Hello,

We sow and weed vegetables for market gardens and build our own field machines. We would like you to design a battery-electric cultivating tractor with a three-row vacuum seeder, to be driven by a person or by a computer. We would build ten a year. It should be a mid-priced machine that our own workshop can repair.

It straddles beds with wheels at 1,524 mm centres and rows 370 mm apart. The driver must see a tool working between the axles. That tool weighs up to 100 kg, and so does the driver. With the lifts up and no tools on, we need 300 mm of clearance over the three rows. The seeder must place seeds 50 mm apart at 3 km/h, at depths from 10 to 40 mm.

With the seeder on, it must fit a 4.8 m trailer bed and a 2.8 m high shed door. Our mass budget is 850 kg, with the seeder but without driver or hoeing tool. When the seeder is raised on level ground, at least 15 % of the weight must stay on the front wheels.

We want 8 kW of traction on a 48 V system, and six hours of sowing on a charge. It should reach 9 km/h on the road, climb a 10 % slope on soft soil with driver, seeder and tool aboard, and stand safely on 25 % without power.

It works outdoors in dust, mud and rain. When it drives itself, people will be walking near it. They need stop buttons within reach at the seat, at the side and behind, and a stop by radio that also acts when the signal is lost. A stop must take the power from everything that moves.

Regards,
Field equipment manager

**Design reasoning**

**What the brief loads**

Bed, rows and clearance fix the space under the machine; the seeder behind the axle fixes its balance. My part masses add up to about 984 kg with the seeder, so I size for 1,184 kg with driver and tool. On soft soil, with a rolling resistance of a tenth of the weight, a 10 % slope asks for 1,150 + 1,150 = 2,300 N. I take bumps at 2.5 g.

**Where the seeder goes**

The driver sits over the rear axle and looks down between two arched tubes into a bay. Between the tyres it is 1,390 mm long. A seeder row takes about 1,150 mm from clamp to scraper, so in the bay it would displace the hoe and hide the crop. It goes behind, on short lower links of 302 mm.

**Keeping the nose down**

The raised seeder lightens the front. Four plates ahead of the front axle weigh 86 kg and add 86 × 2.35 / 2.0 = 101 kg to the front wheels. They bring the front load to about 195 kg, or 20 %; without them it would be about 10 %. The two battery packs, 96 kg together, could do the same only if they moved 2.1 m forward, ahead of the axle, where a driverless machine hits things first. The extra steel adds to the missed mass, which stays open until the buyer answers. Each plate weighs 21.6 kg, so one person can lift it.

Peak wheel torque would still lift the nose: 2,200 N·m / 0.355 m × 0.70 m = 4.3 kN·m, against 984 × 9.81 × 0.396 = 3.8 kN·m. The inverters must therefore keep to rated torque while the seeder is up; that limit isn't in the model yet and has to be programmed before release. To save mass at the tail, the seeder's side plates, clamp lugs and tandem beams are only 4.76 mm thick.

**Driving the wheels without blocking the rows**

A motor in line with each axle would sit inboard of the bearings. Gearbox and motor would reach to about 210 mm from the middle, over the outer row, with only 254 mm under them. So each motor lies 598 mm above its axle and drives down through a closed chain case. The case hangs to about 200 mm above the ground, but starts 423 mm from the middle, outside the row at 370.

Each 4 kW motor gives 13 N·m at 3,000 rpm. A 16:1 gearbox and 13:32 sprockets make 39.4:1, or 460 N·m at the wheel after losses.

- Pull: 920 / 0.355 = 2,590 N, against the 2,300 N needed.
- Gearbox: 460 / 2.46 = 187 N·m of its 260, and 447 of 520 at peak.
- Chain: 1,100 N·m / 0.130 m = 8.5 kN at peak, a seventh of its 60 kN.

The motor plate slides in slots, and a jack screw tensions the chain. The 40 mm stub axle is 42CrMo4, in two flanged bearings, with the hub on a keyed taper.

The outer bearing stands on a 60 mm aluminium block, which brings it nearer to the wheel. Straight on the housing, a wheel load of 4.1 kN would put 4.1 × 259 / 118 = 9 kN on it at rest and 23 kN at a 2.5 g bump, above its static rating of about 18. On the block it carries 4.1 × 259 / 178 = 6 kN, and 15 kN at the bump. That bump also bends the joint under the block with 1.2 kN·m, or about 6 kN on each of its four M14 bolts.

**Front axle and steering**

The axle rocks 10° each way, so all four wheels stay on the ground. With a belly tool on and the seeder off, each front wheel carries about 176 kg. At a bump, 1,727 N × 2.5 × 727 mm = 3.1 kN·m at the pivot block. The 50 mm square S355 tube with a 6 mm wall sees about 250 MPa; the frame's 3 mm wall would see about 400, above yield.

Turning the wheels at rest takes about 0.5 × 3,454 N × 0.102 m = 176 N·m. The steering motor gives 35 N·m and the steering gear multiplies it by 15, to 525 before losses; I count on 250 at the kingpins. The handwheel stays connected, so a person can steer through the same gear.

**Lifts that let tools float**

Each lift has its own 12 V power pack, cylinder and rockshaft. Chains carry the lower links, so a tool can rise with the ground; rigid rods would push it down. At the rear, the ram pulls 766 mm² × 16 MPa = 12.3 kN on a 95 mm lever, about 1.15 kN·m in mid-travel and 0.89 at both ends. The seeder needs roughly 0.5. The rockshafts are hexagon bar, which needs no keyway or cross hole where it is loaded.

**Placing the seed**

Fifty millimetres at 3 km/h is 16.7 seeds a second. A disc with 36 cells must turn at 28 rpm; the 60 rpm motor and 15:25 sprockets allow 36. At an estimated 3 N·m a disc, three need 3 × 3 × 0.6 = 5.4 N·m of the motor's 8. A motor on each row would allow different spacings, which nobody asks for.

Each row floats about 140 mm on parallel links. The chain to the row runs between shafts the same 307.5 mm apart as the link pivots, so floating doesn't slacken it. A screw swings the rear press wheel to set the depth. Knurled nuts and a thumb screw free the disc without tools.

**Making ten a year**

Ten machines don't pay for moulds or castings.

- Frames are sawn tube and laser-cut, bent plate, mostly S235, welded and powder coated. S355 goes into the axle, lift arms and toolbars.
- Stub axles, kingpins and hubs are turned.
- Hoppers, lids, singulators and the air manifold are sintered in PA12, as their hollow or odd shapes need no tooling that way.
- The vacuum halves are turned aluminium, and the seed halves milled HDPE.
- The bearing blocks are sawn from aluminium bar, bored and drilled.
- The opener keel is 450 HB wear steel.
- Motors, gearboxes, bearings, cylinders, wheels, seat and most electronics are bought; the two controller boards are our own.

**Power, cables and the stop circuit**

Two 51.2 V, 100 Ah packs hold 10.2 kWh. Sowing takes an estimated 1.5 kW, so six hours use 9 kWh. A converter charges a 12 V battery, which covers the short peaks of pumps and steering.

Five buttons on the tractor, three on the seeder and, in automatic mode, the radio's contacts act on a safety relay. It opens two contactors, one for traction and one for the 12 V drives. Spring brakes then close, and valves hold the lifts. Leads to the nose follow the arches, and the seeder has one plug.

The button on the seeder's right side is about 1 m ahead of its tail, beyond an arm's reach from there. Two more therefore stand on arms at the tail, and two on the rear of the drive housings serve when the seeder is off. A parking switch on the console has the inverters halt the motors and then close the spring brakes.

**Assembly and service**

Weldments are coated before bushes are pressed in. Drives and chains go in next, then spine, front axle, belly lift, steering and rear lift, then electrics, seat and canopy. The seeder is built aside and hitched on. The wheels follow, and the front weights go on before the seeder is first raised. Packs slide out to the rear once the seeder, the top link and its front pin are off, and the chain case lids come off with the tractor on its wheels.

**Check against the brief**

- Wheel centres and rows: met, 1,524 and 370 mm.
- View of the tool: provided by the layout, to be confirmed from the seat.
- Clearance over the rows: met on the row lines, at least 355 mm. It is missed for wide crops in the outer rows: the chain cases hang to 200 mm above the ground only about 50 mm beside those lines.
- Length and height: met, about 4.3 m of 4.8 m and 2.46 m of 2.8 m.
- Mass: missed, about 984 kg against 850. The front weights alone are 86 kg of it.
- Front load: met, 20 % with the seat empty and 19 % with a driver, against 15 %.
- Traction: met, 2 × 4 kW at 48 V.
- Speed: met, 76 rpm gives 10.2 km/h against 9 km/h.
- 10 % slope: met on torque at the assumed rolling resistance; soil drag and grip to be tested.
- Standing on 25 %: brakes hold 2 × 16 × 39.4 / 0.355 = 3,550 N against 2,800 N; grip to be tested.
- Six hours: not shown. Rolling alone takes 1,084 × 9.81 × 0.1 × 0.83 = 0.9 kW at the wheels; openers, blower, steering and losses have to be added up against the 1.5 kW, then tested.
- Driver and 100 kg tool: allowed for in the sizing, to be proved by a load test.
- Seed spacing: met on disc speed; placing to be tested.
- Depth: about 7 to 45 mm by geometry, to be tested.
- Stops: provided at the seat, at the sides, behind and by radio. Close behind the seeder, a button is at most 0.53 m to one's side, and behind the bare tractor 0.56 m. That the radio's contacts also open when the signal is lost isn't shown; the radio must be specified for it and tried. The circuit's safety level is to be assessed.
- Dust, mud and rain: missed in the electrics bay, which is open to the rear and leaves contactors and fuse blocks exposed; it needs a cover, to be worked out round two masts, the pump leads and the seeder's plug, and seals for the gaps beside the chain cases. The boxes round the controller boards are IP66.
- Ten a year: helped by processes without moulds or castings; not shown until the workshop hours for each machine are worked out.
- Person or computer driving: missed for both. A person has no brake pedal, and under the computer the tractor drives on when it touches someone; the other controls for both are provided, and automatic driving is to be tested.
- Repair in the customer's workshop: helped by bolted drives and bought parts; to be tried in service.
- Price: not costed; parts and labour have to be priced before release.

Weak spots still open:

- Axle rock steers the wheels by about 0.6° per degree, which driver or servo must correct; if a run over rough beds shows that they can't, the track rods must come down nearer the axle's pivot.
- The hitch suits only this machine's own implements; ask the buyer whether others must fit.
- At normal carrying height the rear press wheels clear the ground by just 27 mm, so rough ground needs the rest of the lift; the clearance up there is to be worked out and the carrying height raised to suit.

Next steps. None is in the model that follows, nor is the bay's cover; that cover and all four steps hold up its release.

1. There is no brake pedal; only the stop buttons and the parking switch close the brakes. Add a pedal that brakes with the motors and, at its end, with the spring brakes; its place has to be tried from the seat.
2. Driverless, nothing stops the tractor when it touches someone. Fit a bumper across nose and front wheels that trips the stop circuit; its give and the speed limit have to be worked out.
3. Ask the buyer whether 984 kg will do; one pack fewer saves only 48 of the 134 kg too many and halves the hours.
4. Ask how wide the outer rows' crops grow; 300 mm under the cases takes rear wheels 200 mm larger and lower gearing.

design.py (build123d, millimetres) builds the pieces and their assembly, and ends with product, the parts list, where each made piece names the folder of its shop programs. Its other words: bodies: what moves as one, the first standing still; joins: how the copies of a body hold; joints: a tree, each at 0 in the pose drawn; stops: copies that meet at the end of a range; loops: pins that close a linkage; couples: gears, screws, belts and cables; followers: pushed along until they touch; rolls: how it runs on the floor; cables: drawn only; order: each copy with the way it comes from, and how far; show: about six seconds of the product at work; along: threaded on before the wire is fixed; digs: goes into the ground; carries: the load of its use; yearly: how many are made in a year; spec: the ratings, loads, sizes and flows of such a product; drives: what moves each axis; tools: tool points with their payload. Part 1 of 8:

FILE: design.py
"""Battery-electric, driver-optional cultivating tractor with a three-row vacuum seeder.

x runs to the rear, y to the driver's right, z up; the origin is on the ground under the rear axle.
Pairs of numbers are (x, z) in the side view; a third number is a corner's radius.
"""

import math
from contextlib import contextmanager

from build123d import *


def polar(start, length, angle):
    return (start[0] + length * math.cos(math.radians(angle)), start[1] + length * math.sin(math.radians(angle)))


def heading(start, end):
    return math.degrees(math.atan2(end[1] - start[1], end[0] - start[0]))


def turned(origin, angle, point):
    """A point of a frame that stands at origin and is turned by angle."""
    return polar(polar(origin, point[0], angle), point[1], angle + 90)


def less(point, origin):
    return (point[0] - origin[0], point[1] - origin[1], *point[2:])


def meet(a, from_a, b, from_b, side):
    """The joint of two links that are pinned at a and b."""
    far = math.dist(a, b)
    return polar(a, from_a, heading(a, b) + side * math.degrees(math.acos((from_a**2 + far**2 - from_b**2) / (2 * from_a * far))))


def pitch_radius(pitch, teeth):
    return pitch / 2 / math.sin(math.pi / teeth)


def centres(pitch, first, second, links):
    """The distance between two sprockets on which a chain of so many links is taut."""
    far = links * pitch / 2
    for _ in range(12):
        lean = math.asin((pitch_radius(pitch, first) - pitch_radius(pitch, second)) / far)
        far = (links - first * (0.5 + lean / math.pi) - second * (0.5 - lean / math.pi)) * pitch / 2 / math.cos(lean)
    return far


# ---------------------------------------------------------------- sizes

# Stock
T2, T3, T5, T6, T8, T10, T13, T16, T19 = 1.9, 3.04, 4.76, 6.35, 7.94, 9.53, 12.7, 15.88, 19.05
BEND_R = {T2: 2.5, T3: 3.5, T5: 6.4, T6: 9}
TUBE, WALL = 50, 3
BAR_W, BAR_H, BAR_WALL = 20, 30, 2
CLEAR = {3: 3.4, 4: 4.5, 5: 5.5, 6: 6.6, 8: 9, 10: 11, 12: 13.5, 14: 15.5}
UNC = 9.525  # 3/8-16
PITCH = {3: 0.5, 4: 0.7, 5: 0.8, 6: 1, 8: 1.25, UNC: 25.4 / 16, 10: 1.5, 12: 1.75, 14: 2, 16: 2, 20: 2.5}
FINE = 1.5  # the pitch of wheel bolts and spindle nuts
PIVOT_PLAY, END_PLAY, BUSH_PLAY, SLIP, WELD_GAP = 0.3, 0.4, 0.06, 0.04, 0.3
PRESS_FIT, BEARING_FIT, ACCESS = 0.07, 0.015, 18  # access: a hole in the far wall of a tube, for a 10 mm socket
BRONZE_PLAY, BRONZE_FIT = 0.1, 0.05  # pressed in, a bronze bush closes by 0.04 and keeps 0.06 of play
LEFT, RIGHT = -1, 1
SIDES = {LEFT: "left", RIGHT: "right"}

# Wheels: 15 inch rims behind, 12 inch in front, four bolts on a 4 inch circle
TRACK, WHEELBASE = 1524, 2000
REAR_R, REAR_W, REAR_RIM, REAR_RIM_W, REAR_DISC = 355, 200, 192, 150, 38
FRONT_R, FRONT_W, FRONT_RIM, FRONT_RIM_W, FRONT_DISC = 255, 115, 152, 90, 18
RIM_LIP, RIM_T, DISC_T, RIM_WINDOWS = 18, 3, 4, 8
RIM_HOLE_D, RIM_HOLES = 10, tuple(polar((0, 0), 64, 60 + 120 * k) for k in range(3))
SIDEWALL_RIBS = ((226, 87), (296, 94.7))  # radius, and distance from the middle
FRONT_RIBS = ((186, 55.4), (228, 56))
LUGS, LUG_H, LUG_W = 19, 26, 22
LUG_STATIONS = ((-10, -6.5, 355, 324), (30, -0.5, 355, 324), (60, 4, 353, 320), (92, 6, 347, 304), (103, 6.2, 336, 292))  # across, turn, top, root
WHEEL_PCD, WHEEL_PILOT, HUB_FLANGE, HUB_FLANGE_T = 101.6, 62, 130, 12
WHEEL_SEAT, WHEEL_BOSS, WHEEL_BOLT_L = 20, (26, 3), 18  # the mouth of each 60 degree seat, and the boss pressed up round it

# Roller chains to ISO 606: pitch, roller, inner width, plate height, overall width, tooth width
CHAIN_16B = (25.4, 15.88, 17.02, 21, 32, 16.2)
CHAIN_06B = (9.525, 6.35, 5.72, 8.2, 11, 5.3)

# Traction: 16:1 gearbox and 13:32 chain, which breaks at seven times its peak pull
GEAR_RATIO, PINION_TEETH, WHEEL_TEETH, DRIVE_LINKS = 16, 13, 32, 70
DROP = centres(CHAIN_16B[0], PINION_TEETH, WHEEL_TEETH, DRIVE_LINKS)
MOTOR_D, MOTOR_L, MOTOR_COVER, MOTOR_FINS, MOTOR_SCREWS = 200, 88, 52, 40, tuple(polar((0, 0), 96, 30 + 60 * k) for k in range(6))
MOTOR_PILOT, MOTOR_PCD, MOTOR_SHAFT, MOTOR_SHAFT_L, MOTOR_KEY = 114.3, 149.2, 22.2, 54, 4.76  # NEMA 145TC face
MOTOR_BOLTS, MOTOR_PLATE, MOTOR_LEAD, COVER_RIM, BRAKE_DISC = (212, 210), 250, (0, -82), 22, 128
MOTOR_DOWN, MOTOR_UP = 15, 20  # the motor's slide: down to close the chain, up to take up 2 % of wear
JACK_W, JACK_Y, JACK_REST, JACK_SCREW = 60, 557, 89, 60
GEARBOX_D, GEARBOX_L, GEARBOX_FLANGE, GEARBOX_FLANGE_T, GEARBOX_SHAFT, GEARBOX_SHAFT_L = 115, 120, 132, 14, 32, 54
PINION_HUB, WHEEL_HUB = (70, 34, 18), 75  # the pinion's: diameter, length from the back of the teeth, and behind them
CHAIN_Y, CASE_Y, GASKET_T, LID_GAP, LID_SPLIT = 460, 430, 4, 2.5, 300
LOWER_POSTS, UPPER_POSTS = ((0, 160), (0, 260)), ((0, 380), (0, 500))
CASE = ((0.2, -152), (162, -152, 140), (86, DROP + 108, 80), (0.2, DROP + 108))
UCF_SIDE, UCF_BOLTS, UCF_FLANGE, UCF_MIDDLE, UCF_H = 130, 102, 16, 21, 51.2  # UCF208
AXLE_D, AXLE_INNER, AXLE_CONE, AXLE_THREAD, AXLE_END, TAPER = 40, 440, 728, 818, 856, 0.1  # the hub sits on a 1:10 taper
KEY_W, KEY_H, KEY_FLOOR, HUB_KEY, HUB_KEY_Y = 10, 8, 13, 70, 775  # DIN 6885
AXLE_SQUARE, SQUARE_PLAY, SQUARE_L = 28.55, 0.1, CHAIN_Y + CHAIN_16B[5] / 2 - AXLE_INNER  # for a 1 1/8 inch square bore
REAR_HUB_START, REAR_HUB_END, HUB_WASHER = 730, 822, (50, 21, 6)
END_WASHER_D, AXLE_SHIM = 52, (50, AXLE_D + 0.1, 2)

# Rear chassis
HOUSING_X, HOUSING_Y, HOUSING_DEPTH, HOUSING_LOW, HOUSING_TOP = 145, 600, 70, 265, 1125
WALL_Y = HOUSING_Y - HOUSING_DEPTH - T6
BEARING_OUT = 60  # the block under the outer axle bearing
BEARING_Y = HOUSING_Y + BEARING_OUT
WALL_LEAD, LEAD_HOLE, CAP_BOLTS = (125, 470), 28, ((-80, 748), (80, 748))
RAIL_Y, RAIL_LOW, RAIL_H, RAIL_FRONT = 225, 545, 150, -790
RAIL_TOP, CROSS_X = RAIL_LOW + RAIL_H, HOUSING_X + TUBE / 2
REAR_TUBE_LOW, REAR_TUBE_H = 475, 100
FLOOR_Z, SHELF_Y, DECK_Z = RAIL_TOP + T3, 410, 997
DECK_BAR_X, DECK_BOLT_Y, SEAT_BOLT_Y, SEAT_BOLT_X = HOUSING_X - BAR_W / 2, 418, 45, 55
SEAT_BOLTS = tuple((x, side * SEAT_BOLT_Y) for x in (-DECK_BAR_X, SEAT_BOLT_X) for side in SIDES)
BOX_FRONT, BOX_Y, BOX_TOP = -560, 250, 936
DOOR, DOOR_SCREWS = ((-535, 590), (-205, 926)), ((-520, 725), (-220, 725), (-520, 905), (-220, 905))
POST_SLEEVE, NOSE_SLEEVE = 15.875, 23.81  # 5/8 and 15/16 inch bar
SPLICE_BOLTS = tuple((-764, RAIL_LOW + 21 + 36 * k) for k in range(4))
SPLICE_HALF, SPLICE_REACH = TUBE / 2 + T3, 48  # half of the fork's opening, and how far it reaches along the rail
POST_Y, POST_BOLTS = 575, (780, 1080)
LOOM_HOLES, LOOM_HOLE_D = ((-350, 735), (350, 735)), 60
LEAD_SLOT, DECK_HOLE_D, CONSOLE_HOLE_D, GROMMET_WALL = (58, 22), 48, 34, 2  # ways for the cables

# Electrics in the bay
PACK, PACK_Y, PACK_REAR, PACK_FOOT = (530, 214, 228), 130, -22, 22
INVERTER, INVERTER_Y, INVERTER_Z, INVERTER_BOLTS = (58, 140, 170), 335, 856, 140
BATTERY, BATTERY_AT, STRAP_BOLTS = (130, 120, 165), (25, -335), 170
TERMINAL_Y, TERMINAL_FUSES, TERMINAL_H = 42, {"converter": 37, "control": 61, "drives": 85}, 22
PACK_POLES, PACK_CONTACTS = {"minus": 179, "plus": 195}, (45, 70)  # every pack's socket: the height of each pole, which has two contacts side by side
FLOOR_UNITS = {"Contactor": (-20, 300), "Fuse block": (-20, 372), "Safety relay": (85, 340), "Drive contactor": (85, 280), "Control fuse block": (85, 390)}
UNIT_BOLTS, FUSE_PITCH, FUSE_ROW = 60, 18, 18
FUSE_WAYS = {way: FUSE_PITCH * (k - 2.5) for k, way in enumerate(("front", "rear pump", "front pump", "seeder", "board", "feed"))}  # each has a plus stud, and one on the negative bus opposite
CONVERTER_AT, CONTROL_AT, BREAKER_AT = (10, -200), (10, 190), (55, 345)
DECK_LEAD, SOCKET_AT, SOCKET_DROP = (BREAKER_AT[0] - 110, BREAKER_AT[1]), (75, -335), 55
CONTROL_BOX, BOARD, BOARD_HOLES, BOARD_T, STANDOFF = (150, 120, 56), (100, 80), (92, 72), 1.6, 10
PLUGS = {"supply": (-30, 30), "output 1": (-6, 30), "output 2": (11, 30), "output 3": (28, 30), "analogue": (-37, -33), "switches": (-6, -33), "CAN": (25, -33)}  # pin 1 of each

# Spine
SLOPE, ARCH_R, UPRIGHT_X, UPRIGHT_LOW, ARCH_Z, ARCH_RUN = 34, 100, -815, 530, 1110, 320
ARCH_CENTRE = (UPRIGHT_X - ARCH_R, ARCH_Z)
SPINE = polar(ARCH_CENTRE, ARCH_R, 90 + SLOPE)  # where the straight slope begins
GUSSET_LOW, GUSSET_INSET, GUSSET_HOLE, NOSE_BOLT = 1044, 6, (-865, 1074), (-1855, 745)
NOSE_X, NOSE_LOW, NOSE_TOP = -1895, 422, 625
NOSE_PLATE = ((-1900, 600), (-1845, 585), (-1765, 640), (-1770, 765, 10), (-1872, 872, 8), (-1900, 860, 8))
MID_TUBE, SERVO_AT, SERVO_BOX = -690, (-290, -120), (240, 150, 72)
FRONT_CAMERA, ROW_CAMERA, CAMERA_BOLTS, CAMERA_H, CAMERA_TILT = (-1868, 825), (-1085, 1065), 26, 36, 15

# Front axle and steering
KINGPIN_Y, KINGPIN_D, KINGPIN_FOOT, SLEEVE_D, SLEEVE_LOW, SLEEVE_L = 660, 30, 40, 48, 480, 150
KINGPIN_SQUARE, KINGPIN_PIN = 24, 6  # the square drives the steering arm, and the pin keeps it on
AXLE_X, AXLE_Z, AXLE_HALF, AXLE_WALL, ROCK = -WHEELBASE - SLEEVE_D / 2 - TUBE / 2, 550, 690, 6, 10
AXLE_CORNER = 9  # hot-finished tube; its wall bears the front weights and a belly tool
ROCK_PIN, ROCK_BLOCK = 30, (64, 70, 54)
ROCK_GAP = ROCK_BLOCK[0] + 8 + 2 * END_PLAY
ROCK_SHANK = ROCK_GAP + T10 + 2  # from the pin's shoulder to its head, which stands clear
BOLSTER_FRONT = -2100
BOLSTER_HALF = ((NOSE_TOP - AXLE_Z) * math.cos(math.radians(ROCK)) - TUBE / 2) / math.sin(math.radians(ROCK))  # its edges stop the axle
SPINDLE_SHOULDER, CONE_D, CONE_OD, CONE_T, OUTER_CUP, FRONT_HUB = 62, 25, 52, 16.25, 118, (52, 143)  # 30205 bearings
CASTLE_NUT, SPLIT_PIN = (10, 16, 28, 4.5), (4, 28)  # the nut's hexagon, height, crown and slots; the pin's hole and length
SPLIT_PIN_AT = OUTER_CUP + CONE_T + 17
BOSS_LOW, BOSS_L, BOSS_PIN, ARM_Z, BALL_SPACER = SLEEVE_LOW + SLEEVE_L + 4 + END_PLAY, 38, 27, 640, 8
PITMAN_SHAFT, PITMAN_BOSS_D, PITMAN_BOSS_L, PITMAN_PIN = 40, 60, 44, 30
BALL_Z = ARM_Z + T10 + BALL_SPACER + 8
STEER_ARM, SPLAY, PITMAN_X, PITMAN_L, PITMAN_Y = 192, 10, -1990, 200, 22
ARM_TIP = polar((-WHEELBASE, KINGPIN_Y), STEER_ARM, 180 - SPLAY)  # (x, y)
PITMAN_TIP = (PITMAN_X - PITMAN_L, PITMAN_Y)
ROD_END_H, ROD_END_OUT = 54, 34
TRACK_ROD = math.dist(ARM_TIP, PITMAN_TIP) - 2 * ROD_END_OUT
STEER_SEAT, STEER_Z, STEER_RATIO, STEER_LOCK, STEER_BOLTS = 686, 820, 15, 39, (40, 124)
STEER_PIN, PITMAN_HUB, PITMAN_EYE, STEER_STOP = 16, 40, 17, (25, 19, 165)  # the stop: diameter, height, and how far along the arm it strikes
PITMAN_EDGE = heading((0, 0), (PITMAN_L, PITMAN_Y)) + math.degrees(math.acos((PITMAN_HUB - PITMAN_EYE) / math.hypot(PITMAN_L, PITMAN_Y)))
STEER_STOP_AT = turned((0, 0), PITMAN_EDGE + STEER_LOCK, (PITMAN_HUB + STEER_STOP[0] / 2, -STEER_STOP[2]))  # ahead of the pitman shaft, and aside
BOLSTER_RIB_Y = 45
STEER_OFFSET, ASSIST_FACE, ASSIST_L, ASSIST_FLANGE, ASSIST_BOLTS = 62, 56, 100, 100, ((-38, -38), (38, 38))  # the screw passes beside the sector shaft
COLUMN_D, COLUMN_RISE, COLUMN_TOP, COLUMN_BUSH, HANDWHEEL_D = 20, 133, 385, -8, 410
CARDAN_S = (STEER_Z - turned(SPINE, SLOPE, (0, COLUMN_RISE))[1]) / math.sin(math.radians(SLOPE))
CARDAN = turned(SPINE, SLOPE, (CARDAN_S, COLUMN_RISE))
STEER_YAW = math.degrees(math.asin(STEER_OFFSET / (CARDAN[0] - PITMAN_X)))  # gear and motor are turned about the sector shaft until the screw points at the cardan joint
CARDAN_OUT = STEER_OFFSET / math.tan(math.radians(STEER_YAW)) - ASSIST_FACE
CARDAN_ROLL = math.degrees(math.atan(math.sin(math.radians(STEER_YAW)) / math.tan(math.radians(SLOPE))))  # the lean of the plane in which that joint bends
WHEEL_ROLL = math.degrees(math.atan(math.tan(math.radians(STEER_YAW)) / math.sin(math.radians(SLOPE))))
YOKE_SEAT, YOKE_PIN, YOKE_L, HANDWHEEL_PIN, SPOKE_AT = 30, 46, 58, 22, 14
SENSOR_Z, SENSOR_FOOT = 678, 62

# Front weights; sizes run forward from the foot of the front cheek, along a shelf that slopes down to the nose
WEIGHT_SEAT, WEIGHT_TILT = (AXLE_X - ROCK_GAP / 2 - T10, 503), 14
WEIGHTS, WEIGHT_BACK, WEIGHT_L, WEIGHT_W, WEIGHT_CORNER, WEIGHT_NOTCH = 4, 40, 400, 500, 40, (258, 116)  # the notch: how far forward it reaches, and its width
WEIGHT_ARM, WEIGHT_SHELF, CHEEK_RIB_H = (250, 116, 30), (40, 280, 230), 32  # the arm: length, and depth at root and tip; the shelf: from, to, and width
WEIGHT_STUDS = tuple((-140, side * 90) for side in SIDES)
STUD_D, STUD_PLAY, STUD_THREAD, STUD_THREAD_L, STUD_FOOT, STUD_SHORT = 20, 1.5, 16, 32, 6, 8  # its foot stands out under the shelf, and its shoulder stops short of the stack's top

# Speed lever
LEVER_AT, LEVER_D, LEVER_Y, LEVER_REACH, LEVER_RISE, LEVER_BEND, LEVER_SWING = (-765, 745), 20, 290, 181, 490, 40, 10
SADDLE, LEVER_BOLTS, LEVER_END, PEG_D = (15, 76), 52, -272, 12
GATE_SLOT = (LEVER_AT[0] - UPRIGHT_X + T10 / 2) * math.tan(math.radians(LEVER_SWING)) + LEVER_D / 2 / math.cos(math.radians(LEVER_SWING))
NEUTRAL_R, NEUTRAL_AT, NEUTRAL_HOLE, SECTOR_Y, ROTOR_D, ROTOR_L = 100, 60, 7, 240, 30, 16
PLUNGER = (16, 24, 10, 0.5)  # thread, length, ball, and the gap between its nose and the sector
NEUTRAL = polar(LEVER_AT, NEUTRAL_R, NEUTRAL_AT)
DISC_SPRING = (18, 8.2, 0.8, 1)  # outside, bore, thickness, fitted height; 1.3 high when free

# Both lifts
JOURNAL_D, SHAFT_BOSS_D, SHAFT_BOSS_L, SHAFT_HUB_D, SHAFT_HUB_L = 50, 72, 30, 64, 50
SHAFT_HEX, HEX_PLAY, SHAFT_PASS, SHAFT_FLANGE = 38.1, 0.2, 50, 5  # both rockshafts are 1 1/2 inch hexagon bar; the holes that they pass through
LINK_WIRE, LINK_PITCH, LINK_EYE, LIFT_LINKS, CHAIN_PIN, CHAIN_BOSS_L, CHAIN_OFF = 8, 32, 12.4, 7, 12, 11.5, 15.75  # DIN 5685 A
LIFT_CHAIN = LIFT_LINKS * LINK_PITCH - LINK_EYE - 1
TOP_LINK, TOP_LINK_D, TOP_PIN, EYE_W, TOP_BALL, TOP_EYE_W = 340, 28, 16, 20, 29, 14
EYE_PLAY = 0.6
CLEVIS = (EYE_W + T8) / 2 + EYE_PLAY  # from the middle of an eye to the middle of each lug
OIL_PRESSURE, OIL_FLOW = 16, 1.6  # MPa and l/min
PUMP_BLOCK, PUMP_BOLTS, TANK = (110, 110, 120), ((-35, -35), (-35, 35)), 136

# Belly lift
BELLY_SHAFT, BELLY_ARM, BELLY_ARM_AT = (-1840, 700), 205, -11
BELLY_TIP = polar(BELLY_SHAFT, BELLY_ARM, BELLY_ARM_AT)
BELLY_PIVOT, BELLY_LINK_AT, BELLY_BAR, BELLY_BAR_SIZE = (NOSE_X, 450), -8, (195, -4), (30, 50)
BELLY_HANG = meet(BELLY_TIP, LIFT_CHAIN, BELLY_PIVOT, 268, 1)
BELLY_LINK = ((-74, -60, 12), (-20, -30, 30), (60, -44, 60), (300, -42, 8), (300, 22, 8), (60, 22, 60), (-14, 32, 24), (-80, -14, 12))
HOOK = ((202, -44, 4), (395, -38, 20), (412, 2, 3), (398, 5, 3), (390, -14, 6), (372, -14, 6), (366, 74, 6), (342, 74, 6), (338, 24, 10), (290, 22, 8), (280, 54, 12), (250, 54, 12), (240, 14, 8), (202, 12, 4))
HOOK_BOLTS = ((226, -16), (282, -16))
BELLY_CYLINDER = (32, 20, 245, 16, 20, 100)  # bore, rod, closed length, pin, width of the eyes, stroke
BELLY_RAM_Y, BELLY_LEVER, BELLY_LEVER_AT, BELLY_OUT, BELLY_RAM_AT = 152, 100, 101, 35, 20
BELLY_ROD_PIN = polar(BELLY_SHAFT, BELLY_LEVER, BELLY_LEVER_AT)
BELLY_BASE = polar(BELLY_ROD_PIN, BELLY_CYLINDER[2] + BELLY_OUT, BELLY_RAM_AT)
BELLY_TOP, FRONT_PUMP, FRONT_TANK = (-1800, 640), (-345, 122), 295
NOSE_Y = RAIL_Y + TUBE / 2 + T6
BELLY_LINK_Y = RAIL_Y + TUBE / 2 + END_PLAY + T10 / 2
BELLY_CHAIN_Y = BELLY_LINK_Y + 1.5 * T10 + CHAIN_OFF
BELLY_HUB_Y = NOSE_Y + SHAFT_FLANGE + END_PLAY

# Rear lift
REAR_SHAFT, REAR_ARM, REAR_ARM_AT = (190, 630), 145, 24
REAR_TIP = polar(REAR_SHAFT, REAR_ARM, REAR_ARM_AT)
LINK_PIVOT, HITCH, HITCH_PIN, LINK_PIN, HANGER_Y = (175, 402), (464, 490), 22, 20, 353
HITCH_BALL, BALL_END = (44, 35, 22.4), (62, 55, 52)  # category 1 ball: diameter, width, bore; its socket: diameter, and length and height of the shank
HITCH_GAP, HITCH_SWAY = 8, 2.5  # from each ball to the seeder's boss, and to its washer
LINK_HOLE = (130, 0)  # a spare tapped hole, for a check chain
REAR_HANG = meet(REAR_TIP, LIFT_CHAIN, LINK_PIVOT, 182, 1)
REAR_HUB_Y = HANGER_Y + SHAFT_FLANGE + END_PLAY
LINK_Y = REAR_HUB_Y + SHAFT_HUB_L - 4 - T10 / 2
LOWER_LINK_Y, LINK_BOSS_D, LINK_BOSS_L = LINK_Y + (T10 - T16) / 2, 40, 61
LINK_BOSS_Y = LINK_Y + T10 / 2 + 2 - LINK_BOSS_L / 2
REAR_CYLINDER = (40, 25, 325, 20, 25, 150)
REAR_RAM_Y, REAR_LEVER, REAR_LEVER_AT, REAR_BASE, MAST_GAP = 283, 95, 10, (265, 1030), 58
REAR_ROD_PIN = polar(REAR_SHAFT, REAR_LEVER, REAR_LEVER_AT)
REAR_PUMP, REAR_TANK, TAIL_HOLE = (360, 1112), 235, (222, 512)
REAR_TUBE_X, REAR_TUBE_TOP = HOUSING_X + TUBE, REAR_TUBE_LOW + REAR_TUBE_H

# Seat, console and canopy
CONSOLE, CONSOLE_AT = (430, 285, 122), (-385, 397, 1272)
CONSOLE_STAND, STAND_LOW, RECEIVER_Z, CONSOLE_BOLTS = (-260, 275), 600, 1090, ((-310, 290), (-210, 290), (-310, 400), (-210, 400))
CONSOLE_LEAD = (CONSOLE_STAND[0], CONSOLE_STAND[1] + 60)
CONSOLE_SCREWS, LAPTOP_AT, LAPTOP_BOLTS = (-170, 170), (38, 15), 240
JOYSTICK_AT, VALVE_LEVERS, SIDE_BUTTONS, BUTTON_Z, BUTTON_HOLE = (-100, -110), ((20, -110), (62, -110)), (120, 0), 72, 22.4
DRIVER_STOP, LEFT_STOP = (194, -110), (-480, 945)  # on the console's top, and in the bay's front wall over the left wheel
REAR_STOP, PARKING_AT = (558, 1085), (128, -110)  # in the rear of both drive housings, and on the console's top
CANOPY_Z, CANOPY_TILT, CANOPY_RAIL, BOWS = 2300, -2, (-700, 520), (-680, -325, 60, 420)
ROOF, ROOF_HALF, ROOF_R, ROOF_DROOP, ROOF_T, BOW_W, BOW_HALF, ROOF_BOLT_Y = (-750, 545), 692, 2000, 16, T3, 40, 676, 640
CANOPY_WALL, BOW_T = 1.5, T3
BOW_APEX = (POST_Y + TUBE / 2 - 2 * CANOPY_WALL) * math.tan(math.radians(ROOF_DROOP)) + TUBE / 2 - 2 * CANOPY_WALL + 2 * CANOPY_WALL / math.cos(math.radians(ROOF_DROOP))
BOW_CROWN = BOW_APEX - ROOF_R * (1 / math.cos(math.radians(ROOF_DROOP)) - 1)
RADIO_Z, ANTENNA_LEAD = 2172, (-40, 30)

# Seeder frame; from here on sizes run from the hitch pins, along the frame, which is carried tail up
SEEDER_TILT, SIDE_Y, TOOLBAR, TOOLBAR_HALF = 4.5, 500, 38, 640
TOOLBAR_WALL, TOOLBAR_CORNER = 4, 6  # hot-finished tube; its wall bears the torque of rows and hitch
SIDE_T, LUG_T, BEAM_T = T5, T5, T5  # side plates, clamp lugs and tandem beams: light, as they hang far behind the rear axle
SIDE_PLATE = ((-34, -33, 15), (162, -33, 20), (596, 182, 20), (596, 324, 20), (-34, 324, 15))
UPPER_BAR, LOWER_BAR, MAST_PIN = (129, 290), (129, 70), (130, 380)
MAST_HALF, TOOLBAR_RIB = 32, ((55, 100), (10, 380))  # the rib's depth, and how far from the middle it has it
MAST_TOP = turned(HITCH, SEEDER_TILT, MAST_PIN)
TOP_ANCHOR = polar(MAST_TOP, TOP_LINK, 205)
SEED_MOTOR, SEED_MOTOR_PCD, SIDE_TEETH, SIDE_LINKS, SIDE_CHAIN_Y = (314, 267), 44, 19, 64, 527
CROSS_SHAFT = polar(SEED_MOTOR, centres(CHAIN_06B[0], SIDE_TEETH, SIDE_TEETH, SIDE_LINKS), 0)
SEED_SLIDE = (-7, 3)  # the motor's slide: forward to take up 2 % of wear, back to close the chain
SEED_SHAFT_D, SEED_BOSS_D, SIDE_BOSS_L, JACK_BOSS_L = 20, 38, 20, 50
CROSS_SHAFT_LEAD, SIDE_HOLES = 2, ((280, 304), (324, 304), (350, 205))
STAND_X, STAND_Y, STAND_LEG, STAND_L, STAND_SLEEVE, STAND_PIN = 421, 560, 45, 585, (112, 222), 167
STAND_FOOT, STAND_HOLES = (-300, 95), {LEFT: 367, RIGHT: 142}
STOP_ARM, STOP_RISE = (450, 1150, 210), 150  # the arm: from, to, and its height; and how far the stop station stands above it
ENCLOSURE, ENCLOSURE_AT, ENCLOSURE_Y, ENCLOSURE_BOLTS = (290, 190, 104), (194, 473), -396, 230
REGULATOR_AT, BLOWER_AT, BLOWER_BOLTS, BLOWER_H = (46, 490), (215, -175), 130, 190

# Row units
ROW_PITCH, ROWS = 370, (-1, 0, 1)
ROW_TEETH, METER_TEETH, ARM_LINKS, METER_LINKS = 15, 25, 80, 78
ROW_LINK, SHOE_D, SHOE_L, SHOE_ALONG, SHOE_SLOT = 307.5, 20, 16, 52, (-25, -2)  # the links leave the arm chain 4 mm of slack, which its shoe takes up
ROW_DROOP, FLOAT, ROW_LINK_W, ROW_PIN, ROW_BOSS_D, ROW_BOSS_L = -41, 30, 40, 12, 32, 68
ROW_SLEEVE, SLEEVE_WALL = 18, 2.5
ROW_FRONT = (192, 45)
ROW_REAR, JACK = polar(ROW_FRONT, ROW_LINK, ROW_DROOP), polar(CROSS_SHAFT, ROW_LINK, ROW_DROOP)
UPPER_LINK_W, ROW_BOLT, TANDEM_BOLT, BEAM_BOLT, CASE_SLOT = 28, 120, 240, 220, 4
UPPER_FRONT, UPPER_REAR = (polar(point, 134, 54) for point in (ROW_FRONT, ROW_REAR))
ROW_LINK_Y = ROW_BOSS_L / 2 + 3 + END_PLAY + T8 / 2
PEG_OUT = 50
UPPER_PEG_OFF, LOWER_PEG_OFF = (math.degrees(math.asin((width + PEG_D) / 2 / PEG_OUT)) for width in (UPPER_LINK_W, ROW_LINK_W))
ROW_PEGS = (polar(UPPER_FRONT, PEG_OUT, ROW_DROOP - UPPER_PEG_OFF), polar(ROW_FRONT, PEG_OUT, ROW_DROOP + FLOAT + LOWER_PEG_OFF))  # under the upper links, over the lower
CLAMP, CLAMP_BOLTS, YOKE_LEG, YOKE_LOW, LEVELLED = (58, 90), 54, 20, -71, 7  # the yoke's legs, and the angle to which they level the tandem at the top of the float
METER_AT = -111
METER = polar(JACK, centres(CHAIN_06B[0], ROW_TEETH, METER_TEETH, METER_LINKS), METER_AT)
BACKBONE = ((385, -140, 25), (468, -90, 15), (491, -15, 8), (555, -47, 10), (600, 42, 15), (660, 55, 15), (735, 100, 20), (800, 100, 25), (838, 25, 20),
            (832, -160, 15), (790, -185, 10), (750, -285, 30), (690, -330, 20), (600, -384, 10), (420, -368, 20), (385, -300, 30))
BACKBONE_WINDOW = ((585, -72, 8), (635, -30, 10), (700, -30, 10), (735, -92, 10), (775, -110, 8), (775, 18, 10), (635, 18, 10))
BACKBONE_BOLT, BACKBONE_HOLES = (543, -234), ((518, -126), (532, -204))
METER_CHAIN_Y, ARM_CHAIN_Y, SPROCKET_L, ROW_HUB, CROSS_HUB_L, CROSS_SCREW = -56, -80, 24, 34, 38, 30
GUARD = ((-48, -46, 14), (338, -46, 30), (368, 20, 20), (355, 85, 10), (-10, 90, 10), (-75, 30, 12))
GUARD_Y, GUARD_DEEP, GUARD_WALL, GUARD_SCREWS = -68, 34, 5, ((-56, 28), (160, 72), (340, 70))
TENSIONER_D, TENSIONER_ALONG = 44, 140
METER_R, METER_WINDOW, METER_BOLTS = 112, 174, tuple(polar((0, 0), 100, angle) for angle in (20, 110, 200, 290))
DISC_D, CELL_R, CELLS, CELL_D, DISC_THICK, VACUUM_ARC, DRIVE_PINS = 170, 72, 36, 1, 0.76, (-45, 240), ((-13, 0), (13, 0))
VACUUM_FLANGE, VACUUM_DOME, VACUUM_HUB, SEED_HALF_T, SEED_FLOOR, METER_SHAFT_D, METER_SHOULDER = 8, 20, 28, 30, 10, 15, 1
PORT, PORT_D, INLET, INLET_D, OUTLET_X, OUTLET_W, SINGULATOR = polar((0, 0), CELL_R, 140), 22, (40, -30), 36, -30, 26, polar((0, 0), CELL_R - 18, 75)
POOL_WALL, POOL_WALL_T, DRAIN = ((-14, -90), (-14, -34, 12), (-26, -14, 12), (-26, 10, 12), (-40, 42)), 6, (2, -66)
ELBOW_AT, ELBOW_NUT, METER_CORNER, METER_EARS = 120, 6, (-112, 96), ((-86, 102), (-112, 14))
SPIGOT, SEAL_T, HOPPER, HOPPER_WALL, HOPPER_OUT, HOPPER_TOP, HOPPER_FLANGE = 2.7, 2.4, (150, 76), 2.5, 10, 215, 8
DISC_SEAT = SEAL_T - 0.05  # from the meter plate to the disc
DISC_FLOAT, DISC_PILOT, DISC_COIL, DRIVE_PIN = 0.8, (10, 9), (0.8, 13.6, 3, 22), (4, 8)  # its spring: wire, outside, active coils, free length
CAM_D, CAM_OFF, CAM_SPINDLE, CAM_FLATS = 30, 7, 14, 10  # the singulator
CAM_LEVER, CAM_LEVER_AT, CAM_SWING, CAM_TICK, SIGHT = 76, 215, 15, 5, polar((0, 0), 69.5, 122)
CAM_LOCK, CAM_INDEX = (polar(SINGULATOR, CAM_LEVER + out, CAM_LEVER_AT) for out in (0, 13))
HOPPER_BOLTS, LID_PLAY, LID_BEAD, BEAD_Z = (METER_BOLTS[0], METER_BOLTS[3]), 1.1, 0.85, -6
KEEL = ((356, -384, 4), (474, -431, 250), (601, -443), (601, -386), (420, -370), (380, -345, 6))
CHEEK = ((384, -331, 6), (362, -378, 4), (474, -420, 250), (650, -434, 4), (650, -312, 4), (590, -312, 10), (565, -331, 10))
OPENER_BOLTS = ((440, -350), (560, -358))
CHEEK_HOLES = ((391, -341), (383, -357), (375, -373))
TANDEM, TANDEM_AT, TANDEM_SWING, TANDEM_STOP = (516, -288), -12.7, 18, (-90, 0)
PRESS_D, PRESS_W, FORK_Y, BEAM_W = 226, 160, 85, 50
FRONT_PRESS, REAR_PRESS, FORK_PIVOT, DEPTH_ROD, DEPTH_BAR_Z = (-434, 0), (598, -18), (440, 0), (356, 0), 72
BEAM_Y, YOKE_Y = FORK_Y + T6 + BEAM_T / 2, FORK_Y + T6 + 5
SCRAPER_BOLTS, SCRAPER_END, SCRAPER_BAR, FORK_HOLE = ((528, 8), (554, 22)), (703, 108), 16, (573, -5)

# Materials and finishes
MILD, S355, C45, CRMO, ALUMINIUM, SHEET_ALU, STAINLESS = "mild steel S235", "structural steel S355", "steel C45", "alloy steel 42CrMo4", "aluminium 6061-T6", "aluminium 5052-H32", "stainless steel 304"
OCHRE, GREY, DARK, ORANGE, BLACK, WHITE = "#d9962b paint", "#b7c2c9 paint", "#62676d paint", "#ee4f17 paint", "#151618 paint", "#f1f2f0 paint"
ZINC, BRIGHT, SATIN, PLASTIC, RUBBER = "zinc steel", "bright steel", "aluminium", "#17181a plastic", "#35332f rubber"


# ---------------------------------------------------------------- sketch and feature helpers

BASE = (Align.CENTER, Align.CENTER, Align.MIN)
CUT = Mode.SUBTRACT
PIECES = {}


def made(name, material, finish, **more):
    def listed(function):
        PIECES[name] = {"folder": function.__name__.removeprefix("make_"), "material": material, "finish": finish, **more}
        return function
    return listed


def bought(name, article, material, finish, grams, **more):
    def listed(function):
        PIECES[name] = {"bought": article, "material": material, "finish": finish, "grams": grams, **more}
        return function
    return listed


def thread(d, start, end, male=False, pitch=0):
    return {"male": male, "d": d, "pitch": pitch or PITCH.get(d, 1.5), "from": list(start), "to": list(end)}


def path(corners, closed):
    """Lines through corners, with an arc at each one that has a radius."""
    points, runs = [Vector(*corner[:2]) for corner in corners], []
    for k, corner in enumerate(corners):
        here = points[k]
        if len(corner) < 3:
            runs.append([here])
            continue
        back, ahead = (points[k - 1] - here).normalized(), (points[(k + 1) % len(points)] - here).normalized()
        half = math.radians(back.get_angle(ahead)) / 2
        reach = corner[2] / math.tan(half)
        runs.append([here + back * reach, here + (back + ahead).normalized() * corner[2] * (1 / math.sin(half) - 1), here + ahead * reach])
    edges = []
    for k, run in enumerate(runs):
        following = runs[(k + 1) % len(runs)][0]
        if len(run) == 3:
            edges.append(Edge.make_three_point_arc(*run))
        if (closed or k < len(runs) - 1) and (following - run[-1]).length > 1e-6:
            edges.append(Edge.make_line(run[-1], following))
    return edges


def outline(*corners, mode=Mode.ADD):
    add(Face(Wire(path(corners, True))), mode=mode)


def beside(corners, offset):
    """The open run of corners, moved to its left by offset."""
    points, moved = [Vector(*corner[:2]) for corner in corners], []
    ways = [(b - a).normalized() for a, b in zip(points, points[1:])]
    for corner, here, before, after in zip(corners, points, ways[:1] + ways, ways + ways[-1:]):
        left = Vector(-before.Y - after.Y, before.X + after.X)
        there = here + left * (offset / (1 + before.dot(after)))
        moved.append((there.X, there.Y, *(radius - math.copysign(1, before.cross(after).Z) * offset for radius in corner[2:])))
    return moved


def folded(t, *corners):
    """The section of sheet t thick that is bent along this middle line."""
    middle = [corners[0], *(corner if len(corner) == 3 else (*corner, BEND_R[t] + t / 2) for corner in corners[1:-1]), corners[-1]]
    outline(*beside(middle, t / 2), *beside(middle, -t / 2)[::-1])


def lobes(*circles, mode=Mode.ADD):
    """The outline stretched round circles (x, z, radius), taken anticlockwise."""
    normals = [heading(a, b) - math.degrees(math.acos((a[2] - b[2]) / math.dist(a[:2], b[:2]))) for a, b in zip(circles, circles[1:] + circles[:1])]
    edges = []
    for k, circle in enumerate(circles):
        start, end, following = normals[k - 1], normals[k], circles[(k + 1) % len(circles)]
        edges.append(Edge.make_three_point_arc(*(polar(circle, circle[2], start + (end - start) % 360 * part) for part in (0, 0.5, 1))))
        edges.append(Edge.make_line(polar(circle, circle[2], end), polar(following, following[2], end)))
    add(Face(Wire(edges)), mode=mode)


def holes(d, *points):
    with Locations(*points):
        Circle(d / 2, mode=CUT)


def spots(d, *points):
    with Locations(*points):
        Circle(d / 2)


def square_hole(side, point):
    with Locations(point):
        RectangleRounded(side + WELD_GAP, side + WELD_GAP, 4, mode=CUT)


def arc_slot(radius, start, end, width, centre=(0, 0), mode=Mode.ADD):
    middle, half = (start + end) / 2, width / 2
    first, last = polar(centre, radius, start), polar(centre, radius, end)
    add(Face(Wire([Edge.make_three_point_arc(*(polar(centre, radius + half, angle) for angle in (start, middle, end))),
                   Edge.make_three_point_arc(*(polar(last, half, end + angle) for angle in (0, 90, 180))),
                   Edge.make_three_point_arc(*(polar(centre, radius - half, angle) for angle in (end, middle, start))),
                   Edge.make_three_point_arc(*(polar(first, half, start + angle) for angle in (180, 270, 360)))])), mode=mode)


def box_section(width, height, wall, corner=0):
    corner = corner or 2 * wall
    RectangleRounded(width, height, corner)
    RectangleRounded(width - 2 * wall, height - 2 * wall, corner - wall, mode=CUT)


def sleeve_section(outside, bore, start, end, edge=0.5):
    """Half the section of a sleeve along z, with all four edges broken."""
    r, s = bore / 2, outside / 2
    outline((r + edge, start), (s - edge, start), (s, start + edge), (s, end - edge), (s - edge, end), (r + edge, end), (r, end - edge), (r, start + edge))


def grid(width, height):
    return [(i * width / 2, j * height / 2) for i in (-1, 1) for j in (-1, 1)]


def four_on(pcd):
    return [polar((0, 0), pcd / 2, 45 + 90 * k) for k in range(4)]


def rod(d, start, end, mode=Mode.ADD):
    run = Vector(end) - Vector(start)
    add(Solid.make_cylinder(d / 2, run.length, Plane(start, z_dir=run)), mode=mode)


def drill(d, start, end):
    rod(d, start, end, CUT)


def blind_tap(d, start, way):
    """A hole in a shaft's end, tapped 2.4 d deep; its core goes four pitches further."""
    drill(d, start, Vector(start) + Vector(way) * 2.4 * d)
    drill(d - PITCH[d], start, Vector(start) + Vector(way) * (2.4 * d + 4 * PITCH[d]))


def block(low, high, radius=0, mode=Mode.ADD):
    solid = Solid.make_box(*(b - a for a, b in zip(low, high)), Plane(low))
    add(solid.fillet(radius, solid.edges()) if radius else solid, mode=mode)


def tap(threads):
    for one in threads:
        drill(one["d"], one["from"], one["to"])


def chain_pins(chain, first, second, links):
    """Where the pins of a taut chain lie; the first sprocket turns about the origin, the second on +x."""
    pitch, far = chain[0], centres(chain[0], first, second, links)
    r1, r2 = pitch_radius(pitch, first), pitch_radius(pitch, second)
    lean = math.degrees(math.asin((r1 - r2) / far))
    run, wrap, pins = far * math.cos(math.radians(lean)) / pitch, second * (0.5 - lean / 180), []
    for k in range(links):
        if k < run:
            pins.append(polar(polar((0, 0), r1, 90 - lean), k * pitch, -lean))
        elif k < run + wrap:
            pins.append(polar((far, 0), r2, 90 - lean - (k - run) * 360 / second))
        elif k < 2 * run + wrap:
            pins.append(polar(polar((far, 0), r2, lean - 90), (k - run - wrap) * pitch, 180 + lean))
        else:
            pins.append(polar((0, 0), r1, lean - 90 - (k - 2 * run - wrap) * 360 / first))
    return pins


def seated(pins, far):
    """The direction of a seated roller on each of the two sprockets."""
    return heading((0, 0), min(pins)), heading((far, 0), max(pins))


def tooth_gaps(chain, first, second, links):
    return seated(chain_pins(chain, first, second, links), centres(chain[0], first, second, links))


def lay_arm_chain():
    """The middle of the shoe that just takes up the arm chain's slack, in its lower run, and where the chain's pins then lie."""
    pitch, r, bend = CHAIN_06B[0], pitch_radius(CHAIN_06B[0], ROW_TEETH), (SHOE_D + CHAIN_06B[3]) / 2 + 0.1
    per_degree, (low, high) = ROW_TEETH * pitch / 360, SHOE_SLOT
    for _ in range(30):
        shoe = (SHOE_ALONG, (low + high) / 2)
        (near, near_l), (far, far_l) = ((heading((0, 0), (x, shoe[1])) + math.degrees(math.asin((r + bend) / math.hypot(x, shoe[1]))), math.sqrt(x**2 + shoe[1] ** 2 - (r + bend) ** 2))
                                        for x in (SHOE_ALONG, ROW_LINK - SHOE_ALONG))
        runs = ((ROW_LINK, lambda s: (s, r)),
                ((180 + far) * per_degree, lambda s: polar((ROW_LINK, 0), r, 90 - s / per_degree)),
                (far_l, lambda s: polar(polar((ROW_LINK, 0), r, -90 - far), s, 180 - far)),
                (bend * math.radians(near + far), lambda s: polar(shoe, bend, 90 - far + math.degrees(s / bend))),
                (near_l, lambda s: polar(polar(shoe, bend, 90 + near), s, 180 + near)),
                ((180 + near) * per_degree, lambda s: polar((0, 0), r, near - 90 - s / per_degree)))
        low, high = (shoe[1], high) if sum(length for length, _ in runs) < ARM_LINKS * pitch else (low, shoe[1])
    pins, start = [], 0
    for length, point in runs:
        pins += [point(k * pitch - start) for k in range(ARM_LINKS) if 0 <= k * pitch - start < length]
        start += length
    return shoe, pins


SHOE, ARM_PINS = lay_arm_chain()


# ---------------------------------------------------------------- standard parts

HEXAGON = {4: (7, 2.8, 3.2), 5: (8, 3.5, 4.7), 6: (10, 4, 5.2), 8: (13, 5.3, 6.8), 10: (16, 6.4, 8.4), 12: (18, 7.5, 10.8), 14: (21, 8.8, 12.8), 16: (24, 10, 14.8), 20: (30, 12.5, 18)}  # flats, head, nut
SOCKET = {3: (5.5, 2.5), 4: (7, 3), 5: (8.5, 4), 6: (10, 5), 8: (13, 6), UNC: (14.3, 7.94), 10: (16, 8), 12: (18, 10)}  # head, key
BUSH_FLANGE = {18: (24, 30, 3), 20: (26, 32, 3), 30: (38, 46, 4), 50: (60, 70, SHAFT_FLANGE)}  # outside, flange, its thickness
SHOULDER_SCREW = {12: (10, 16, 18, 8, 6), 16: (12, 18, 24, 11, 8), 20: (16, 22, 30, 14, 10)}  # ISO 7379: thread, its length, head, its height, key
WASHER = {6: (12, 6.4, 1.6), 8: (16, 8.4, 1.6), 10: (20, 10.5, 2), 12: (24, 13, 2.5), 16: (30, 17, 3), 20: (37, 21, 3), 22: (39, 23, 3)}  # outside, bore, thickness
R_CLIP = (20, 4, 78)  # pin, wire, length


def hexagon(flats, height):
    with BuildPart(mode=Mode.PRIVATE) as head:
        with BuildSketch():
            RegularPolygon(flats / 2, 6, major_radius=False)
        extrude(amount=height)
        Cone(flats / 2 - 0.1 + 1.4 * height, flats / 2 - 0.1, height, align=BASE, mode=Mode.INTERSECT)
    return head.part


def make_bolt(d, length):
    head = hexagon(*HEXAGON[d][:2])
    with BuildPart() as bolt:
        rod(d, (0, 0, 0), (0, 0, -length))
        chamfer(bolt.edges().sort_by(Axis.Z)[0], 0.6)
        add(head)
    return bolt.part


def make_cap_screw(d, length):
    with BuildPart() as screw:
        rod(d, (0, 0, 0), (0, 0, -length))
        rod(SOCKET[d][0], (0, 0, 0), (0, 0, d))
        with BuildSketch(Plane.XY.offset(d)):
            RegularPolygon(SOCKET[d][1] / 2, 6, major_radius=False)
        extrude(amount=-0.55 * d, mode=CUT)
    return screw.part


def make_set_screw(d, length):
    with BuildPart() as screw:
        rod(d, (0, 0, 0), (0, 0, -length))
        chamfer(screw.edges().sort_by(Axis.Z)[0], 0.15 * d)
        with BuildSketch():
            RegularPolygon(d / 4, 6, major_radius=False)
        extrude(amount=-0.4 * d, mode=CUT)
    return screw.part


def make_lock_nut(d):
    flats, _, height = HEXAGON[d]
    body = hexagon(flats, height)
    with BuildPart() as nut:
        add(body)
        with Locations((0, 0, height)):
            Cone(0.47 * flats, 0.4 * flats, 0.3 * d, align=BASE)
        drill(d, (0, 0, 0), (0, 0, 2 * height))
    return nut.part


def make_weld_nut(d):
    with BuildPart() as nut:
        rod(3 * d, (0, 0, 0), (0, 0, 1.2))
        rod(1.4 * d, (0, 0, 0), (0, 0, d + 1))
        drill(d, (0, 0, 0), (0, 0, d + 1))
    return nut.part


def make_ring(outside, bore, height):
    with BuildPart() as ring:
        with BuildSketch():
            Circle(outside / 2)
            Circle(bore / 2, mode=CUT)
        extrude(amount=height)
    return ring.part


def make_washer(d):
    return make_ring(*WASHER[d])


def make_spring_pin(d, length):
    with BuildPart() as pin:
        with BuildSketch():
            Circle(d / 2)
            Circle(0.3 * d, mode=CUT)
            Rectangle(d, 0.08 * d, align=(Align.MIN, Align.CENTER), mode=CUT)
        extrude(amount=length / 2, both=True)
    return pin.part

@bought("R-clip", "R-clip 4 mm, for 16 to 20 mm pin, DIN11024, zinc-plated", "spring steel", ZINC, 18, flexible=True)
def make_r_clip():
    """Its straight leg points along +x through the pin; the other is drawn 0.2 into the pin, on which it presses."""
    d, wire, length = R_CLIP
    grip, eye, bend, y = (d + wire) / 2 - 0.2, 2.4 * wire, 2 * wire, 3.2 * wire
    x = math.sqrt((grip + bend) ** 2 - y**2)
    back = -x - math.sqrt((bend + eye) ** 2 - (y - eye) ** 2)
    tip, on_eye, on_pin = length + back - eye - wire / 2, eye / (eye + bend), grip / (grip + bend)
    with BuildPart() as clip:
        with BuildLine() as middle:
            run = Line((tip, 0), (back, 0))
            for point in ((back - on_eye * (x + back), eye + on_eye * (y - eye)), (-on_pin * x, on_pin * y), (on_pin * x, on_pin * y), (x + 0.77 * bend, y - 0.64 * bend)):
                run = TangentArc(run @ 1, point, tangent=run % 1)
        with BuildSketch(Plane((tip, 0, 0), z_dir=(-1, 0, 0))):
            Circle(wire / 2)
        sweep(path=middle.line)
    return clip.part


# On both kingpin sleeves and under the axle's pivot
@bought("Grease nipple", "grease nipple DIN 71412 A, M6", "steel", ZINC, 3, threads=[thread(6, (0, 0, 0), (0, 0, -5.5), True)])
def make_grease_nipple():
    head = hexagon(7, 3)
    with BuildPart() as nipple:
        with BuildSketch(Plane.XZ):
            outline((1.25, -5.5), (3, -5.5), (3, 3), (2.45, 4.4), (2.45, 5.8), (3.25, 6.8), (3.25, 7.9), (1.6, 10.5), (0, 10.5), (0, 0), (1.25, 0))
        revolve(axis=Axis.Z)
        add(head)
    return nipple.part


def make_bronze_bush(bore, length):
    seat, flange, t = BUSH_FLANGE[bore]
    r, outside = (bore + BRONZE_PLAY) / 2, seat + BRONZE_FIT
    with BuildPart() as bush:
        with BuildSketch(Plane.XZ):
            outline((r, t - length), (outside / 2 - 0.6, t - length), (outside / 2, t - length + 0.6), (outside / 2, 0), (flange / 2, 0), (flange / 2, t), (r + 0.5, t), (r, t - 0.5))
        revolve(axis=Axis.Z)
    return bush.part


@bought("Plastic bush", "flanged polymer plain bearing 20 x 23 x 11.5", "polymer", "#3b3d40 plastic", 2)
def make_plastic_bush():
    r, outside, length = SEED_SHAFT_D / 2 + BUSH_PLAY, (23 + PRESS_FIT) / 2, 11.5
    with BuildPart() as bush:
        with BuildSketch(Plane.XZ):
            outline((r, 1.5 - length), (outside - 0.5, 1.5 - length), (outside, 2 - length), (outside, 0), (15, 0), (15, 1.5), (r, 1.5))
        revolve(axis=Axis.Z)
    return bush.part


def make_key(length):
    with BuildPart() as key:
        with BuildSketch():
            SlotOverall(length, KEY_W)
        extrude(amount=KEY_H)
    return key.part


def make_sprocket(chain, teeth, bore, hub, length, keyway=0, square=False, back=0, screw=0):
    """Teeth about z = 0, the hub toward +z; a tooth gap, the keyway and the set screw lie on +x."""
    pitch, roller, _, _, _, width = chain
    r, seat, step = pitch_radius(pitch, teeth), roller / 2 + 0.2, 360 / teeth
    tip, land = r * math.cos(math.pi / teeth) + 0.24 * pitch, math.degrees(0.06 * pitch / r)
    edges = []
    for k in range(teeth):
        gap, following = polar((0, 0), r, k * step), polar((0, 0), r, (k + 1) * step)
        edges.append(Edge.make_three_point_arc(*(polar(gap, seat, k * step + 180 + way * 60) for way in (1, 0, -1))))
        flank = [polar(gap, seat, k * step + 120), *(polar((0, 0), tip, (k + 0.5) * step + way * land) for way in (-1, 1)), polar(following, seat, (k + 1) * step + 240)]
        edges += [Edge.make_line(a, b) for a, b in zip(flank, flank[1:])]
    with BuildPart() as sprocket:
        with BuildSketch(Plane.XY.offset(-width / 2)):
            add(Face(Wire(edges)))
        extrude(amount=width)
        rod(hub, (0, 0, -width / 2 - back), (0, 0, length - width / 2))
        drill(bore, (0, 0, -width - back), (0, 0, length))
        if square:
            block((-bore / 2, -bore / 2, -width), (bore / 2, bore / 2, length), mode=CUT)
        if keyway:
            block((0, -keyway / 2, -width - back), (bore / 2 + 3.3, keyway / 2, length), mode=CUT)
        drill(6, (0, 0, screw or length / 2), (hub, 0, screw or length / 2))
    return sprocket.part


def make_roller_chain(chain, pins):
    _, roller, inner, height, overall, _ = chain
    edges = {1: [], -1: []}
    for before, pin, after in zip(pins[-1:] + pins, pins, pins[1:] + pins[:1]):
        waist = ((pin[0] + after[0]) / 2, (pin[1] + after[1]) / 2)
        for side, corners in edges.items():
            corners += [polar(pin, height / 2, heading(before, after) + side * 90), polar(waist, 0.36 * height, heading(pin, after) + side * 90)]
    with BuildPart() as loop:
        with BuildSketch(Plane.XY.offset(inner / 2), Plane.XY.offset(-overall / 2)):
            outline(*edges[1])
            outline(*edges[-1], mode=CUT)
        extrude(amount=(overall - inner) / 2, dir=(0, 0, 1))
        with Locations(*pins):
            Cylinder(roller / 2, inner)
    return loop.part


def make_collar(bore, outside, width):
    with BuildPart() as collar:
        with BuildSketch(Plane.XZ):
            sleeve_section(outside, bore, 0, width)
        revolve(axis=Axis.Z)
        drill(6, (0, 0, width / 2), (outside, 0, width / 2))
    return collar.part


@bought("Shaft collar", "set collar DIN 705 A, bore 20", "steel", ZINC, 52, threads=[thread(6, (16, 0, 7), (9, 0, 7))])
def make_shaft_collar():
    return make_collar(SEED_SHAFT_D, 32, 14)


@bought("Shoulder screw", "shoulder screw 12 x 20, M10, ISO 7379, 12.9", "alloy steel 12.9", ZINC, 40, threads=[thread(10, (0, 0, -3), (0, 0, -16), True)])
def make_shoulder_screw(d=CHAIN_PIN, length=20):
    """The shoulder stands on z = 0."""
    m, end, head, height, key = SHOULDER_SCREW[d]
    top = length + height
    with BuildPart() as screw:
        with BuildSketch(Plane.XZ):
            outline((0, -end), (m / 2 - 0.8, -end), (m / 2, 0.8 - end), (m / 2, -3), (m / 2 - 1, -3), (m / 2 - 1, 0), (d / 2, 0), (d / 2, length), (head / 2, length),
                    (head / 2, top - 0.6), (head / 2 - 0.6, top), (0, top))
        revolve(axis=Axis.Z)
        with BuildSketch(Plane.XY.offset(top)):
            RegularPolygon(key / 2, 6, major_radius=False)
        extrude(amount=3 - height, mode=CUT)
    return screw.part


def make_nut(d, height):
    body = hexagon(HEXAGON[d][0], height)
    with BuildPart() as nut:
        add(body)
        drill(d, (0, 0, 0), (0, 0, height))
    return nut.part

# ---------------------------------------------------------------- wheels

REAR_WHEEL, FRONT_WHEEL = "wheel 15 x 6 with lugged tyre 710 x 200", "wheel 12 x 3.5 with three-rib tyre 510 x 115"
SEAT_DEEP = (WHEEL_SEAT / 2 - 6) / math.tan(math.radians(30))


def make_rim(seat, width, disc, nave_holes=()):
    """A spoke-pattern steel wheel; +z is its outer side."""
    half, well = width / 2, seat - 20
    bed = [(seat + RIM_LIP, half + 10), (seat + RIM_LIP - 4, half, 6), (seat, half, 5), (seat, 0.6 * half, 6), (well, 0.4 * half, 8), (well, -0.4 * half, 8), (seat, -0.6 * half, 6), (seat, -half, 5), (seat + RIM_LIP - 4, -half, 6), (seat + RIM_LIP, -half - 10)]
    dish = [(WHEEL_PILOT / 2 + 0.25, disc), (72, disc, 10), (82, disc + 8, 10), (well - 22, disc + 2, 14), (well - 1, 0.15 * half)]
    with BuildPart() as rim:
        with BuildSketch(Plane.XZ):
            outline(*bed, *beside(bed, -RIM_T)[::-1])
            outline(*dish, *beside(dish, DISC_T)[::-1])
        revolve(axis=Axis.Z)
        with Locations(*[(x, y, disc + DISC_T) for x, y in four_on(WHEEL_PCD)]):
            Cone(WHEEL_BOSS[0] / 2, WHEEL_BOSS[0] / 2 - 2, WHEEL_BOSS[1], align=BASE)
            with Locations((0, 0, WHEEL_BOSS[1] - SEAT_DEEP)):
                Cone(6, WHEEL_SEAT / 2, SEAT_DEEP, align=BASE, mode=CUT)
        with BuildSketch(Plane.XY.offset(disc - 6)):
            for k in range(RIM_WINDOWS):
                ring, size = 0.67 * seat + 2, seat / 192
                outline(*((*turned((0, 0), 360 * k / RIM_WINDOWS + 20, corner), 6 * size) for corner in ((ring - 26 * size, 0), (ring + 9 * size, -31 * size), (ring + 9 * size, 31 * size))))
            spots(CLEAR[12], *four_on(WHEEL_PCD))
            for hole in nave_holes:
                spots(RIM_HOLE_D, hole)
        extrude(amount=30, dir=(0, 0, 1), mode=CUT)
        rod(9, (well + 3, 0, 0.4 * half), (well - 14, 0, half + 6))  # the valve
    return rim.part


@bought("Rear rim", REAR_WHEEL, "steel", WHITE, 8500)
def make_rear_rim():
    return make_rim(REAR_RIM, REAR_RIM_W, REAR_DISC, RIM_HOLES)


@bought("Front rim", FRONT_WHEEL, "steel", WHITE, 4200)
def make_front_rim():
    return make_rim(FRONT_RIM, FRONT_RIM_W, FRONT_DISC)


# Its cone centres the wheel and takes the torque by form; the boss springs under it and keeps it tight
@bought("Wheel bolt", "wheel bolt M12 x 1.5 x 18, 60 degree cone seat, 17 across flats, 10.9", "alloy steel 10.9", ZINC, 45,
        threads=[thread(12, (0, 0, -SEAT_DEEP), (0, 0, -SEAT_DEEP - WHEEL_BOLT_L), True, FINE)])
def make_wheel_bolt():
    """Its origin is in the seat's mouth."""
    head, tip, collar = hexagon(17, 13), -SEAT_DEEP - WHEEL_BOLT_L, WHEEL_SEAT / 2 + 1
    with BuildPart() as bolt:
        with BuildSketch(Plane.XZ):
            outline((0, tip), (5.2, tip), (6, tip + 0.8), (6, -SEAT_DEEP), (collar, 1 / math.tan(math.radians(30))), (collar, 3), (0, 3))
        revolve(axis=Axis.Z)
        add(head)
    return bolt.part


def carcass(seat, rim_width, width, tread):
    """The section of a tyre between its beads; tread runs from the +z shoulder to the middle."""
    bead, crown = rim_width / 2 - 0.1, tread[-1][0]
    bulge = (seat + crown) / 2 + 8
    outer = [(seat + 0.1, bead - 5), (seat + 5, bead), (seat + RIM_LIP - 2, bead - 1), (seat + RIM_LIP + 3, bead + 8, 6), (bulge, width / 2 + 3, 0.45 * width), *tread]
    inner = [(seat + 0.1, bead - 12), (seat + RIM_LIP + 6, bead - 10), (bulge, width / 2 - 10, 0.2 * width), (crown - 26, width / 2 - 26, 14), (crown - 20, 8)]
    flip = lambda corners: [(corner[0], -corner[1], *corner[2:]) for corner in corners[::-1]]
    outline(*outer, *flip(outer), *flip(inner)[::-1], *inner[::-1])


@bought("Rear tyre", REAR_WHEEL, "rubber", RUBBER, 15000)
def make_rear_tyre():
    crown, half = REAR_R - LUG_H, REAR_W / 2
    with BuildPart() as bar:
        for z, turn, top, root in LUG_STATIONS:
            with BuildSketch(Plane.XY.offset(z)):
                half_turn = math.degrees(LUG_W / 2 / REAR_R)
                outline(*(polar((0, 0), r, turn + part * half_turn) for r, part in ((root, -1.5), (top, -1), (top, 1), (root, 1.5))))
        loft(ruled=True)
        with BuildSketch(Plane.XY.offset(z)):  # a groove down the lug's shoulder
            with Locations(polar((0, 0), (top + root) / 2, turn)):
                SlotOverall(top - root - 12, 7, rotation=turn)
        extrude(amount=-4, mode=CUT)
    lug = bar.part
    other = Rot(0, 0, 180 / LUGS) * mirror(lug, Plane.XY)
    with BuildPart() as tyre:
        with BuildSketch(Plane.XZ):
            carcass(REAR_RIM, REAR_RIM_W, REAR_W, [(crown - 7, half - 12, 18), (crown, 20)])
            spots(4, *((r, side * z) for r, z in SIDEWALL_RIBS for side in SIDES))
        revolve(axis=Axis.Z)
        with PolarLocations(0, LUGS):
            add([lug, other])
    return tyre.part
